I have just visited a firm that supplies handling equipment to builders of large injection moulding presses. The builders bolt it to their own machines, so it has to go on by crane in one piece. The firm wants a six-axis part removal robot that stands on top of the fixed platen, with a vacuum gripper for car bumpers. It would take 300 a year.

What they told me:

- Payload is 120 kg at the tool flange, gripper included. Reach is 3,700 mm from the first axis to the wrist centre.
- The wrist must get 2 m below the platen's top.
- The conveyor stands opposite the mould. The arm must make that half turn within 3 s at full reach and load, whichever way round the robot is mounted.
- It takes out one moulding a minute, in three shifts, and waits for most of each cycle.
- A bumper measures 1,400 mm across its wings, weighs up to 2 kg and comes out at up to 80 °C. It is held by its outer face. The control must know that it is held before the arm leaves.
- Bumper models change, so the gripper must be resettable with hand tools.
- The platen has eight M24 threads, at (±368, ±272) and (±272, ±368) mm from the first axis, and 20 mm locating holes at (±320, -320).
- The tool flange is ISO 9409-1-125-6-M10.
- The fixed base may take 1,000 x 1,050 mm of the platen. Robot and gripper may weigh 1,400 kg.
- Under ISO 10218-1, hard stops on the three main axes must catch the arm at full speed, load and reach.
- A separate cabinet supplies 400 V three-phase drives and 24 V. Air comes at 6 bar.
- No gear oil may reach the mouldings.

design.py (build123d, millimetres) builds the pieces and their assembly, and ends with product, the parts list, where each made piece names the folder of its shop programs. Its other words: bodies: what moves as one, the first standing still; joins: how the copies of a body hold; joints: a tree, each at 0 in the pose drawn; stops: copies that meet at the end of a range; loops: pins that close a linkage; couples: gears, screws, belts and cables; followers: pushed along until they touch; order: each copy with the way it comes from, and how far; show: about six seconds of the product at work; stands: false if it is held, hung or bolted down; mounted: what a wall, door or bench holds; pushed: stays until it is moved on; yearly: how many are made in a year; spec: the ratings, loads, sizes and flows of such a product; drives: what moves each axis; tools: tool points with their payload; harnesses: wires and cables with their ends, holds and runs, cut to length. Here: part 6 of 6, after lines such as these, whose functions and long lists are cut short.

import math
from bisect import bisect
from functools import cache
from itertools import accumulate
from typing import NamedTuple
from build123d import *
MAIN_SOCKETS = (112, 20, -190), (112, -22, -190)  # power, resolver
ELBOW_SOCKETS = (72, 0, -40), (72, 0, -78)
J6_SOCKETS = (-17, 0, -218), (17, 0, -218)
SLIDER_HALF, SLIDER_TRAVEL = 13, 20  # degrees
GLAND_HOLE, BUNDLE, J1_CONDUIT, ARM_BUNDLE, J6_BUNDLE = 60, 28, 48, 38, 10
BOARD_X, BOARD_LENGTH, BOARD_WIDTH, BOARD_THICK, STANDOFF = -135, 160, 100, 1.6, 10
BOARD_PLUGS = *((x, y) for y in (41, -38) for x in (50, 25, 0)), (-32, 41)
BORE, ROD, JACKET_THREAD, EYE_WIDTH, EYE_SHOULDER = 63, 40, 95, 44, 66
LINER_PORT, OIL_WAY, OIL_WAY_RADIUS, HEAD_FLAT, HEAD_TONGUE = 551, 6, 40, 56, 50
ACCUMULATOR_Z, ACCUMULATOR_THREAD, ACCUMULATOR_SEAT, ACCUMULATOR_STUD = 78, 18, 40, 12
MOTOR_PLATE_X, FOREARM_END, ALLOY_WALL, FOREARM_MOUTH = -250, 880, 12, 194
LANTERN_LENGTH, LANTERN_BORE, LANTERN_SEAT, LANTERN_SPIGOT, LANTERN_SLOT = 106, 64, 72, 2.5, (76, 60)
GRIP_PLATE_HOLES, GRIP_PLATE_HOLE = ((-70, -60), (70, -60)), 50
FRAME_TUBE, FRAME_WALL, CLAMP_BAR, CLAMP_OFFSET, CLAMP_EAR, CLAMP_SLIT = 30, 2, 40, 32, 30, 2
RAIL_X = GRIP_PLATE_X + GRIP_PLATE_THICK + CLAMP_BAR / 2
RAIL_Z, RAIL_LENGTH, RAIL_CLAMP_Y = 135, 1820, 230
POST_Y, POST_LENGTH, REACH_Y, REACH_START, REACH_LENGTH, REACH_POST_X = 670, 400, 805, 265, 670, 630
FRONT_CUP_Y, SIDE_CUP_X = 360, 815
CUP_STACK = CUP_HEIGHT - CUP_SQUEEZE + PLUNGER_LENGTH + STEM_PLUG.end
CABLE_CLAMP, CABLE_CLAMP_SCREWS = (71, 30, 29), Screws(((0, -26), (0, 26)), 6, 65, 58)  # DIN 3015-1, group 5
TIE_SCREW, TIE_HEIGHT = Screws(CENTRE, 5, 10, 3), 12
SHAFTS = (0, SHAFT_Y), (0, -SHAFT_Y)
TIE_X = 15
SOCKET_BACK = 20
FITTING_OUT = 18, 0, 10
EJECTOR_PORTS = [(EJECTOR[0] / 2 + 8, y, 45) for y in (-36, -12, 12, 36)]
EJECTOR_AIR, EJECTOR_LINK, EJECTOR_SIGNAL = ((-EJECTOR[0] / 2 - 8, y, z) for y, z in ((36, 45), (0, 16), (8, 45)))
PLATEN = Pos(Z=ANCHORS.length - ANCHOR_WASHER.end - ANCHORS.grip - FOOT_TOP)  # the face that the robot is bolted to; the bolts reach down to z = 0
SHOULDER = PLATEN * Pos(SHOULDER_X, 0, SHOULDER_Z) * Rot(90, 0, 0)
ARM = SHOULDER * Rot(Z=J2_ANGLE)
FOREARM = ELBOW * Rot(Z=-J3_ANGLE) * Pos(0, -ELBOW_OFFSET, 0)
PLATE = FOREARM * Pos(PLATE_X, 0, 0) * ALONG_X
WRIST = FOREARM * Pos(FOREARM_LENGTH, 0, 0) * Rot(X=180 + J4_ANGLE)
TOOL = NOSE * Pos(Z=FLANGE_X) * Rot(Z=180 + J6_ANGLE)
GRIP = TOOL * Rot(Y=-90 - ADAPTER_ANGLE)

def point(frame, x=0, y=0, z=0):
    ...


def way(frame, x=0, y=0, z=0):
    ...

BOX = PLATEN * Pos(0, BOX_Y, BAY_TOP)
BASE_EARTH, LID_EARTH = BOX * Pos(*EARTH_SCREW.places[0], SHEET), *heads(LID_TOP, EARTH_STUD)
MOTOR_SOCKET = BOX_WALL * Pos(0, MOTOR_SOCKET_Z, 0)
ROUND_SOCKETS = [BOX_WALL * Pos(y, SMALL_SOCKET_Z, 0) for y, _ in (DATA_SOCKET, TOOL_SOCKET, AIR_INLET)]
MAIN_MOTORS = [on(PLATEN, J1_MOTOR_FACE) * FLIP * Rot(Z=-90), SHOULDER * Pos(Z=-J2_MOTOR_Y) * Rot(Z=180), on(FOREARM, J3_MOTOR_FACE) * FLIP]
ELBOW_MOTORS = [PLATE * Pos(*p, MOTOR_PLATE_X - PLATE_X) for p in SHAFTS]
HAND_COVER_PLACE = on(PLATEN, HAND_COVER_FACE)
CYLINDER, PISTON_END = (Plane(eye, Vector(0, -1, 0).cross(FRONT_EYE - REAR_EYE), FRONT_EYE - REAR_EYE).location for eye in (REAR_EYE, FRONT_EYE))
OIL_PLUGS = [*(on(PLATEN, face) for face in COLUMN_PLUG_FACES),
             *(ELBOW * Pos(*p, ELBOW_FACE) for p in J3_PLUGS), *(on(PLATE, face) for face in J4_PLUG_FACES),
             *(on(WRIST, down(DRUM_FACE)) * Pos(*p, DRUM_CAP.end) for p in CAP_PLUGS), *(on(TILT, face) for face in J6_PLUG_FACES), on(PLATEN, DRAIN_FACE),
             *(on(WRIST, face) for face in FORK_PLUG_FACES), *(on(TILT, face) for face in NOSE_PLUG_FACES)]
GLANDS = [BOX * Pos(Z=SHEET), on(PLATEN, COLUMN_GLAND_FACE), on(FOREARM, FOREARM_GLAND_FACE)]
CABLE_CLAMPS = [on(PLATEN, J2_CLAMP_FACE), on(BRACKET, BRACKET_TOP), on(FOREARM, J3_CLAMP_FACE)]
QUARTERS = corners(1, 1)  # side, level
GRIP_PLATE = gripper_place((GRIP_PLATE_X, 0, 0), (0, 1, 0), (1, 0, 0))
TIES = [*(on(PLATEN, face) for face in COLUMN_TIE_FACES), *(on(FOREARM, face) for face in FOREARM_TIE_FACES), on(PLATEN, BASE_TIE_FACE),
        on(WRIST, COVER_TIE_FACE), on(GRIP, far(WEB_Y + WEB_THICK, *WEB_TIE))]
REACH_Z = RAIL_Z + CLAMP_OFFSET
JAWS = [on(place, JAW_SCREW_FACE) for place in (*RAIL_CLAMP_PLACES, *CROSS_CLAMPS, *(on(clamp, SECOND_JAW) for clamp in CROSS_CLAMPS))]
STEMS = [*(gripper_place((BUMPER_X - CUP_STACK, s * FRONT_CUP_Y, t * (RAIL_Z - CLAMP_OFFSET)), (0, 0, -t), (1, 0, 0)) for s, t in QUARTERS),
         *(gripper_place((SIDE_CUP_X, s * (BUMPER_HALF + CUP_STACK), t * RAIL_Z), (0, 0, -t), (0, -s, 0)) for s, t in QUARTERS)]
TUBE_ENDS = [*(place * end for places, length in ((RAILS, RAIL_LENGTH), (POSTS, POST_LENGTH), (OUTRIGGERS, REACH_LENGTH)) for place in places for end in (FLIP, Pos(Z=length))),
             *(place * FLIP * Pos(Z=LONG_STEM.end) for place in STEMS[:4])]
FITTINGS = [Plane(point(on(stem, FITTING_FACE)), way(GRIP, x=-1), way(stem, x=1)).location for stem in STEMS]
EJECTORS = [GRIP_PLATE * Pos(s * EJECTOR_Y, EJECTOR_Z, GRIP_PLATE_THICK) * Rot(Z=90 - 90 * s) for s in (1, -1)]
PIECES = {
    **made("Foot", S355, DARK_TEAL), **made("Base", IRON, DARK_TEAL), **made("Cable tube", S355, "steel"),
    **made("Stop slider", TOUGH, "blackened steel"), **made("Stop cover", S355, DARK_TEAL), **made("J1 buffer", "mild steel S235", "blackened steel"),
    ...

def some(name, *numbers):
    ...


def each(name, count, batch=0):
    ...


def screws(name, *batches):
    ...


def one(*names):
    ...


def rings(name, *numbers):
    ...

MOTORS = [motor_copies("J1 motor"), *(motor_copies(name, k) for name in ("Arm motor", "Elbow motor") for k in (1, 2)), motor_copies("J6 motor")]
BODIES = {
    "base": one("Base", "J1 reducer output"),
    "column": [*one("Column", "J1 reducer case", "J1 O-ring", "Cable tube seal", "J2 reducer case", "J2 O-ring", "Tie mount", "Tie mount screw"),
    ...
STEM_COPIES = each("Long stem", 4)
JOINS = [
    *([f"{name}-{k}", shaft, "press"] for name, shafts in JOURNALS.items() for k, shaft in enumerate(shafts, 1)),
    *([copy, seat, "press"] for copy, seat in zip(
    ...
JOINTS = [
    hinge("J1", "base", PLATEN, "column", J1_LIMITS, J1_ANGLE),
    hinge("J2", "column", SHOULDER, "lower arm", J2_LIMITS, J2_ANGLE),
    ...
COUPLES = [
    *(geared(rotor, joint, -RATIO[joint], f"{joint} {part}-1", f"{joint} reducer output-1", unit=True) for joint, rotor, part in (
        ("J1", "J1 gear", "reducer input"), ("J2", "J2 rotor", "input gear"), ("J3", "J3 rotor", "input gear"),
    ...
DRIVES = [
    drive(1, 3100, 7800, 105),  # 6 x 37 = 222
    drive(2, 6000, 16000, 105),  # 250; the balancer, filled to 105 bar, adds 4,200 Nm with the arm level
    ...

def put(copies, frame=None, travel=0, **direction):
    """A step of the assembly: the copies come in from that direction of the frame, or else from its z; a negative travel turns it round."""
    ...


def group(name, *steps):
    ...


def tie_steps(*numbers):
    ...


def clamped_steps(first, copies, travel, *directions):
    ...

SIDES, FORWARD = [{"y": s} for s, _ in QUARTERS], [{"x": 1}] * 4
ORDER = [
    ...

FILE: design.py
    group("piston", put("Piston rod-1"), put("Piston O-ring-1", CYLINDER, -50), put("Back-up ring-1", CYLINDER, -50), put("Piston-1", CYLINDER, -55),
          put("Piston seal-1", CYLINDER, -35), put("Piston guide ring-1", CYLINDER, -15), put("Piston guide ring-2", CYLINDER, 660)),
    group("rod gland", put("Cylinder gland-1"), put("Rod seal-1", CYLINDER, -75), put("Rod wiper-1", CYLINDER, 20), put("Jacket O-ring-2", CYLINDER, -50),
          put("Rod guide ring-2", CYLINDER, -60), put("Rod guide ring-1", CYLINDER, -20)),
    group("balancer", put("Cylinder head-1"), put(one("Jacket O-ring", "Liner O-ring"), CYLINDER, 50), put("Cylinder liner-1", CYLINDER, 30),
          put("Cylinder jacket-1", CYLINDER, 480), put("@piston", CYLINDER, 460), put("@rod gland", CYLINDER, 330), put("Rod eye-1", CYLINDER, 40),
          put("Accumulator-1", CYLINDER, -30, x=1), put(rings("Eye bearing", 1), SHOULDER, 60), put(rings("Eye bearing", 2), SHOULDER, 60),
          put(each("Eye circlip", 2), SHOULDER, 20), put("Fill coupling-1", CYLINDER, 20, y=1), put("Pressure gauge-1", CYLINDER, 20, x=1)),
    put(each("Pivot pin", 2), SHOULDER, 70), put("Hub cover-1", SHOULDER, 120), put("Hub cover-2", SHOULDER, 30), put(each("Hub cover screw", 12), SHOULDER, 30),
    put("@balancer", SHOULDER, 120), put(each("Retaining plate", 2), SHOULDER, 20), put(each("Pivot screw", 2), SHOULDER, 40),
    *(put(f"Oil plug-{k}", place, 20) for k, place in enumerate(OIL_PLUGS, 1) if k not in (5, 6)),

    group("adapter", put("Adapter disc-1"), put(each("Adapter web", 2), TOOL, 20), put("Gripper plate-1", GRIP_PLATE, 20)),
    *(group(f"cup-{k}", put(stem), put(f"Stem plug-{k}", place, 30), put(f"Spring plunger-{k}", place, 20), put(f"Suction cup-{k}", place, 20),
            put(f"Elbow fitting-{k}", place, 20, x=1)) for k, (stem, place) in enumerate(zip(STEM_COPIES, STEMS), 1)),
    *(group(f"cup-{k + 4}", put([f"Side cylinder-{k}", f"Side cylinder rod-{k}"]), put(f"Suction cup-{k + 4}", place, 20), put(f"Elbow fitting-{k + 4}", place, 20, x=1))
      for k, place in enumerate(STEMS[4:], 1)),
    group("gripper", put("@adapter"), put(each("Rail clamp", 4) + each("Ejector", 2), GRIP_PLATE, 20), put(each("Rail clamp screw", 8) + each("Ejector screw", 4), GRIP_PLATE, 80),
          put(each("Rail", 2), GRIP, 1200, y=1), *clamped_steps(1, "Cross clamp", 600, *SIDES * 3), put(each("Post", 2), GRIP, 400), put(each("Outrigger", 4), GRIP_PLATE, 80),
          *clamped_steps(13, "Cross clamp", 350, *FORWARD * 2), put(some("Post", 3, 4), GRIP, 420),
          *clamped_steps(1, "@cup", 100, *FORWARD, *({"y": -s} for s, _ in QUARTERS)), *(put(f"Clamp screw-{k}", place, 45) for k, place in enumerate(JAWS, 1)),
          *(put(f"Tube cap-{k}", place, 12) for k, place in enumerate(TUBE_ENDS, 1)), put("Blanking plug-1", EJECTORS[1], -30, x=1)),
    put("@gripper", TOOL, 30), put(screws("Tool screw"), TOOL, 40), *tie_steps(7, 8),
    group("lid", put("Box lid-1"), put("Earth stud-1", PLATEN, 20), put("Lid gasket-1", PLATEN, -30), put("Earth nut-1", PLATEN, -30)),
    put("@lid", PLATEN, 30), put(each("Lid washer", 4), PLATEN, 20), put(each("Lid screw", 4), PLATEN, 20),
    put("Hand hole cover-1", HAND_COVER_PLACE, 20), put(screws("Hand hole cover screw"), HAND_COVER_PLACE, 20),
    put("Bumper-1", GRIP_PLATE, 400),
]

# ================================================================ Wiring
# The controller stands in a cabinet of its own; its stop circuit cuts the drives and lets the brakes fall in. It fuses and feeds the connector box:
#   drive outputs, 3 x 400 V: motor socket -> J1, 14 A, and J3, 17 A, 4 mm2, and J2, 24 A (64 A peak), 6 mm2, M40; J4 and J5, 5.5 A, and J6, 3.5 A, 1 mm2, M17
#   brake outputs, 24 V, 1 A each: motor socket -> two cores of 0.5 mm2 to each motor's plug
#   logic, 24 V, 0.5 A, and RS-485: data socket -> resolver board J7; its J1 to J6 -> each motor's resolver, 4 V 8 kHz, and Pt1000: two screened quads, M17
#   tool, 24 V, 0.3 A: tool socket -> valve and vacuum switch of each ejector, 4 x 0.14 mm2, M8
#   earth: motor socket -> a core to each motor's plug; its frame -> base and box -> lid, 4 mm2
#   air, 6 bar: air inlet -> the two ejectors -> four cups each
# The motor leads are fine-stranded single cores in sleeves and conduits, and no cable is thicker than 4.4 mm: all bear 450 degrees of twist a metre or more.
# The bundle is clamped untwisted at J1 = 0; 0.45 m of it lies loose along that axis, and twists 410 degrees a metre at the limits and 200 in the working cycle.
def plug(copy, kind, frame, at, out, **more):
    return {"on": copy, "by": kind, "at": point(frame, *at), "out": way(frame, *out), **more}


def hold(frame, at, along, **by):
    return {"at": point(frame, *at), "along": way(frame, *along), **by}


def covered(cover, *via):
    return {"via": list(via), "cover": cover}


def motor_wires(axis, section, amps):
    cores = (("U", section, "black", amps), ("V", section, "brown", amps), ("PE", section, "green-yellow", 0),
             ("BRAKE+", 0.5, "red", 1), ("BRAKE-", 0.5, "blue", 1), ("W", section, "grey", amps))
    heavy, light = 4 * axis - 3, 13 + 8 * ((axis - 1) % 3)  # first pins of its 40 A module and its 16 A module
    pins = (heavy, heavy + 1, heavy + 3, light + 6, light + 7, heavy + 2) if axis < 4 else range(light, light + 6)
    return [[net if net == "PE" else f"{net}{axis}", f"motors.{pins[pin - 1]}", f"power {axis}.{pin}", f"{size} mm2 PTFE flex 600 V {colour}", load]
            for pin, (net, size, colour, load) in enumerate(cores, 1)]


def resolver_cables(axis):
    quads = ("EXC_P", "EXC_N", f"TEMP{axis}", "GND"), (f"SIN{axis}_P", f"SIN{axis}_N", f"COS{axis}_P", f"COS{axis}_N")
    return [{"kind": "4x0.14 screened twisted-pair robot cable", "d": 4.4, "from": f"board {axis}", "to": f"resolver {axis}",
             "cores": [[net, str(pin), str(pin), colour, 0.05] for pin, (net, colour) in enumerate(zip((*nets, "GND"), ("white", "brown", "green", "yellow", "screen")), first)]}
            for first, nets in zip((1, 6), quads)]


def ejector_cable(k):
    cores = zip(("TOOL+24V", f"VALVE{k}", "TOOL0V", f"HELD{k}"), ("brown", "white", "blue", "black"))
    return {"kind": "4x0.14 robot cable", "d": 4, "from": "tool", "to": f"signal {k}",
            "cores": [[net, str(4 * k - 4 + pin), str(pin), colour, 0.15] for pin, (net, colour) in enumerate(cores, 1)]}


def hose(name, d, first, second, via, **holds):
    return {"name": name, "ends": {"a": first, "b": second}, "holds": holds, "runs": [["a", *via, "b"]],
            "cables": [{"kind": f"PU hose {d}x{d - 2}", "d": d, "from": "a", "to": "b"}]}


def vacuum_hose(k):
    (side, level), outer = QUARTERS[k % 4], k >= 4
    port = EJECTOR_PORTS[::side * level][2 + outer]
    ends = (plug(f"Ejector-{1 + (side < 0)}", "fitting", EJECTORS[side < 0], port, X), plug(f"Elbow fitting-{k + 1}", "fitting", FITTINGS[k], FITTING_OUT, X))
    if not outer:
        return hose(f"Vacuum hose {k + 1}", 6, *ends, [315 if level > 0 else 335])
    beside = FRAME_TUBE / 2 + 3.2
    return hose(f"Vacuum hose {k + 1}", 6, *ends, [400, point(GRIP, RAIL_X + beside, side * (FRONT_CUP_Y + 20), level * 55), "rail", 365, "outrigger", 305],
                rail=hold(GRIP, (RAIL_X + beside, side * 540, level * RAIL_Z), (0, side, 0), tie=f"Rail-{1 + (level < 0)}"),
                outrigger=hold(GRIP, (520, side * (REACH_Y - beside), level * REACH_Z), X, tie=f"Outrigger-{k - 3}"))


X, Z, BACK, SOCKET_REAR = (1, 0, 0), (0, 0, 1), (0, 0, -1), (0, 0, -SOCKET_BACK)
MOTOR_PLUGS = [*((copy, "M40 6", place, MAIN_SOCKETS, X) for (copy, _), place in zip(MOTORS, MAIN_MOTORS)),
               *((f"Elbow motor-{k}", "M17 6", place, ELBOW_SOCKETS, X) for k, place in enumerate(ELBOW_MOTORS, 1)),
               ("J6 motor-1", "M17 6", PLATE * Pos(Z=-LANTERN_LENGTH), J6_SOCKETS, BACK)]
MOTOR_LEADS = (4, 14), (6, 24), (4, 17), (1, 5.5), (1, 5.5), (1, 3.5)  # mm2, amps at rated torque
TIED_BUNDLES = 26, 14, 14, 16, 13, J1_CONDUIT, 13, 13
# The gripper's braid runs free from the forearm housing to the belt cover, and winds round wrist tube and fork in an open helix as J4 turns
J4_LOOP, J4_LOOP_BOW = 1350, (1200, 0, -520)
ARM_HARNESS = {
    "name": "Arm", "after": "Cable clamp half-3",
    "ends": {"motors": plug("Connector box-1", "heavy-duty 36", MOTOR_SOCKET, SOCKET_REAR, BACK, drawn="Motor socket-1", amps=40, fitted_in_place=True),
             "tool": plug("Connector box-1", "M12 8", ROUND_SOCKETS[1], SOCKET_REAR, BACK, drawn="Tool socket-1", fitted_in_place=True),
             "air": plug("Air inlet-1", "fitting", ROUND_SOCKETS[2], SOCKET_REAR, BACK),
             "ejector": plug("Ejector-1", "fitting", EJECTORS[0], EJECTOR_AIR, (-1, 0, 0), after="Tie mount screw-8"),
             **{f"signal {k}": plug(f"Ejector-{k}", "M8 4", place, EJECTOR_SIGNAL, (-1, 0, 0), keyed="by length", after="Tie mount screw-8") for k, place in enumerate(EJECTORS, 1)},
             **{f"board {k}": {"board": "Resolver board-1", "ref": f"J{k}", "keyed": "numbered sleeves"} for k in range(1, 7)},
             **{f"{name} {k}": plug(copy, by, place, at, out, keyed="coded inserts, and by length", fitted_in_place=k == 6)
                for k, (copy, kind, place, sockets, out) in enumerate(MOTOR_PLUGS, 1)
                for name, by, at in zip(("power", "resolver"), (kind, "M17 10"), sockets)}},
    "holds": {**{f"gland {k}": hold(place, (0, 0, 13), Z, by=copy) for k, (place, copy) in enumerate(zip(GLANDS, [*each("Cable gland", 2), "Small cable gland-1"]), 1)},
              **{f"clamp {k}": hold(place, (0, 0, CABLE_CLAMP[2]), X, by=f"Cable clamp half-{k + len(CABLE_CLAMPS)}", after="Cable clamp screw-6")
                 for k, place in enumerate(CABLE_CLAMPS, 1)},
              **{f"tie {k}": hold(place, (TIE_X, 0, TIE_HEIGHT + d / 2), X, tie=f"Tie mount-{k}", **{"after": "Tie mount screw-8"} if k > 6 else {})
                 for k, (place, d) in enumerate(zip(TIES, TIED_BUNDLES), 1)},
              "J1 branch": hold(PLATEN, (62, 308, 560), X), "elbow branch": hold(FOREARM, (70, 164, -184), (5, -2, 0))},
    "runs": [covered("ties", "motors", 255, "gland 1"), ["tool", 255, point(BOX, 90, -20, 65), "gland 1"], ["air", 260, point(BOX, 80, -35, 72), "gland 1"],
             *([f"board {k}", length, point(BOX, (BOARD_X + x) / 2, y / 2, 90), "gland 1"] for k, ((x, y), length) in enumerate(zip(BOARD_PLUGS, (190, 205, 220) * 2), 1)),
             covered("conduit 36", "gland 1", 298, point(BOX, 0, -30, -86), "tie 6", 845,
                     *(point(PLATEN, *p) for p in ((0, 26, 62), (0, 0, 300), (-10, -10, 510), (-20, 70, 582))), "gland 2"),
             covered("sleeve", "gland 2", 155, "J1 branch", 295, "tie 1", 240, "clamp 1"),
             covered("sleeve", "J1 branch", 180, "power 1"), ["J1 branch", 180, "resolver 1"], covered("sleeve", "tie 1", 285, "power 2"), ["tie 1", 335, "resolver 2"],
             covered("conduit 29", "clamp 1", 1220, point(SHOULDER, 130, -130, -190), point(SHOULDER, 280, 160, -190), "clamp 2",
                     1060, point(ARM, 1180, 130, -184), point(ARM, 1450, 150, -184), "clamp 3"),
             covered("sleeve", "clamp 3", 72, "elbow branch", 250, "tie 2", 315, point(FOREARM, 30, -115, -150), "tie 3"),
             *(covered("sleeve", "elbow branch", length, point(FOREARM, 255, 100, -240), end) for end, length in (("power 3", 380), ("resolver 3", 385))),
             *(covered("sleeve", "tie 3", length, point(FOREARM, MOTOR_PLATE_X + z + 50, y - 50 * (y > 0), -200), f"{name} {k}")
               for k, (_, y), lengths in zip((4, 5), SHAFTS, ((320, 345), (240, 300))) for name, (_, _, z), length in zip(("power", "resolver"), ELBOW_SOCKETS, lengths)),
             covered("sleeve", "elbow branch", 405, "tie 4", 350, point(FOREARM, 640, -10, -215), "gland 3"), covered("sleeve", "gland 3", 274, "power 6"), ["gland 3", 254, "resolver 6"],
             covered("braid", "tie 4", 405, "tie 5", J4_LOOP, point(FOREARM, *J4_LOOP_BOW), "tie 7", 880, point(WRIST, 150, 0, 380), "tie 8"),
             *(["tie 8", length, point(GRIP_PLATE, *GRIP_PLATE_HOLES[1], 10), point(GRIP_PLATE, x, -45, 60), end]
               for x, length, end in ((40, 435, "ejector"), (45, 385, "signal 1"), (30, 440, "signal 2")))],
    "wires": [wire for k, sizes in enumerate(MOTOR_LEADS, 1) for wire in motor_wires(k, *sizes)],
    "cables": [*(cable for k in range(1, 7) for cable in resolver_cables(k)), *map(ejector_cable, (1, 2)), {"kind": "PU hose 8x6", "d": 8, "from": "air", "to": "ejector"}],
}
HARNESSES = [
    ARM_HARNESS,
    {"name": "Data lead", "after": "Data socket nut-1",
     "ends": {"board": {"board": "Resolver board-1", "ref": "J7"},
              "socket": plug("Connector box-1", "M23 12", ROUND_SOCKETS[0], SOCKET_REAR, BACK, drawn="Data socket-1", fitted_in_place=True)},
     "runs": [{"via": ["board", 395, point(BOX, -108, 58, 65), point(BOX, 60, 52, 40), "socket"], "cover": "twisted"}],
     "wires": [[net, f"socket.{pin}", f"board.{pin}", f"AWG22 {colour}", amps] for pin, (net, colour, amps) in
               enumerate((("+24V", "red", 0.5), ("GND", "black", 0.5), ("RS485_A", "white", 0.05), ("RS485_B", "blue", 0.05)), 1)]},
    {"name": "Earth", "after": "Earth screw-1",
     "ends": {"frame": plug("Motor socket-1", "ferrule", MOTOR_SOCKET, (50, -12, -SOCKET_BACK), BACK),
              "base": plug("Earth screw-1", "ring M6", BASE_EARTH, (0, 0, 0), (-1, 0, 0), row=Z),
              "lid": plug("Earth stud-1", "ring M5", LID_EARTH, (0, 0, 0), (-1, 0, 0), row=BACK)},
     "runs": [["frame", 220, point(BOX, 110, 60, 60), point(BOX, 70, 60, 30), "base"], ["base", 310, point(BOX, 0, 62, 40), point(BOX, -50, 60, 80), "lid"]],
     "wires": [["PE", first, second, "4 mm2 green-yellow"] for first, second in (("frame.1", "base.1"), ("base.1", "lid.1"))]},
    hose("Air link", 8, *(plug(f"Ejector-{k}", "fitting", place, EJECTOR_LINK, (-1, 0, 0)) for k, place in enumerate(EJECTORS, 1)), [245]),
    *map(vacuum_hose, range(len(FITTINGS))),
]

product = {
    "name": "Shelf-mounted six-axis part removal robot",
    "yearly": 300,
    "pieces": PIECES,
    "bodies": BODIES,
    "joins": JOINS,
    "joints": JOINTS,
    "loops": [{"between": ["piston", "lower arm"], "at": point(PISTON_END), "axis": way(SHOULDER, z=1)}],
    "couples": COUPLES,
    "followers": [{"joint": "J1 stop", "between": ["Stop slider-1", "Column-1"], "pushed": True}],
    "stops": [{"joint": "J1 stop", "at": side * SLIDER_TRAVEL, "between": ["Stop slider-1", copy]} for side, copy in zip((1, -1), each("J1 buffer", 2))],
    "drives": DRIVES,
    "tools": [{"on": "Tool flange-1", "at": point(TOOL), "payload_kg": 120}],
    "harnesses": HARNESSES,
    "order": ORDER,
    "show": [{"move": {"J2": 12, "J3": -14}, "seconds": 0.8},  # lifts the moulding clear of the tie bars
             {"move": {"J1": -180, "J4": 67.3, "J5": -25, "J6": -50}, "seconds": 2},  # swings out beside the press
             {"move": {"J2": -28, "J3": -28, "J5": -41}, "seconds": 0.8},  # lowers it to the conveyor
             {"move": {"J2": 12, "J3": -14}, "seconds": 0.7},
             {"move": {"J1": 0, "J4": 0, "J5": 0, "J6": 0}, "seconds": 2},
             {"move": {"J2": 0, "J3": 0}, "seconds": 0.6}],
    "stands": False,
    "mounted": [*each("Foot", 4), *each("Anchor bolt", 8)],  # on and in the platen
    "spec": {"grams": 1210000 + 40000,
             "mates": [["Tool flange-1", "PCD 125"]],
             "loads": [{"on": "Tool flange-1", "newtons": 1200}, {"in": "Cylinder jacket-1", "bar": 250}],  # the payload; the balancer at full stroke
             "flows": [{"of": "air", "bar": 0.8, "in": point(FITTINGS[0], FITTING_OUT[0] - 2, 0, FITTING_OUT[2]), "out": point(STEMS[0], z=CUP_STACK - 10), "bore": 2},
                       {"of": "oil", "bar": 250, "in": point(CYLINDER, -OIL_WAY_RADIUS, 0, ACCUMULATOR_Z), "out": point(CYLINDER, -(BORE + ROD) / 4, 0, LINER_PORT), "bore": 4}]},
}
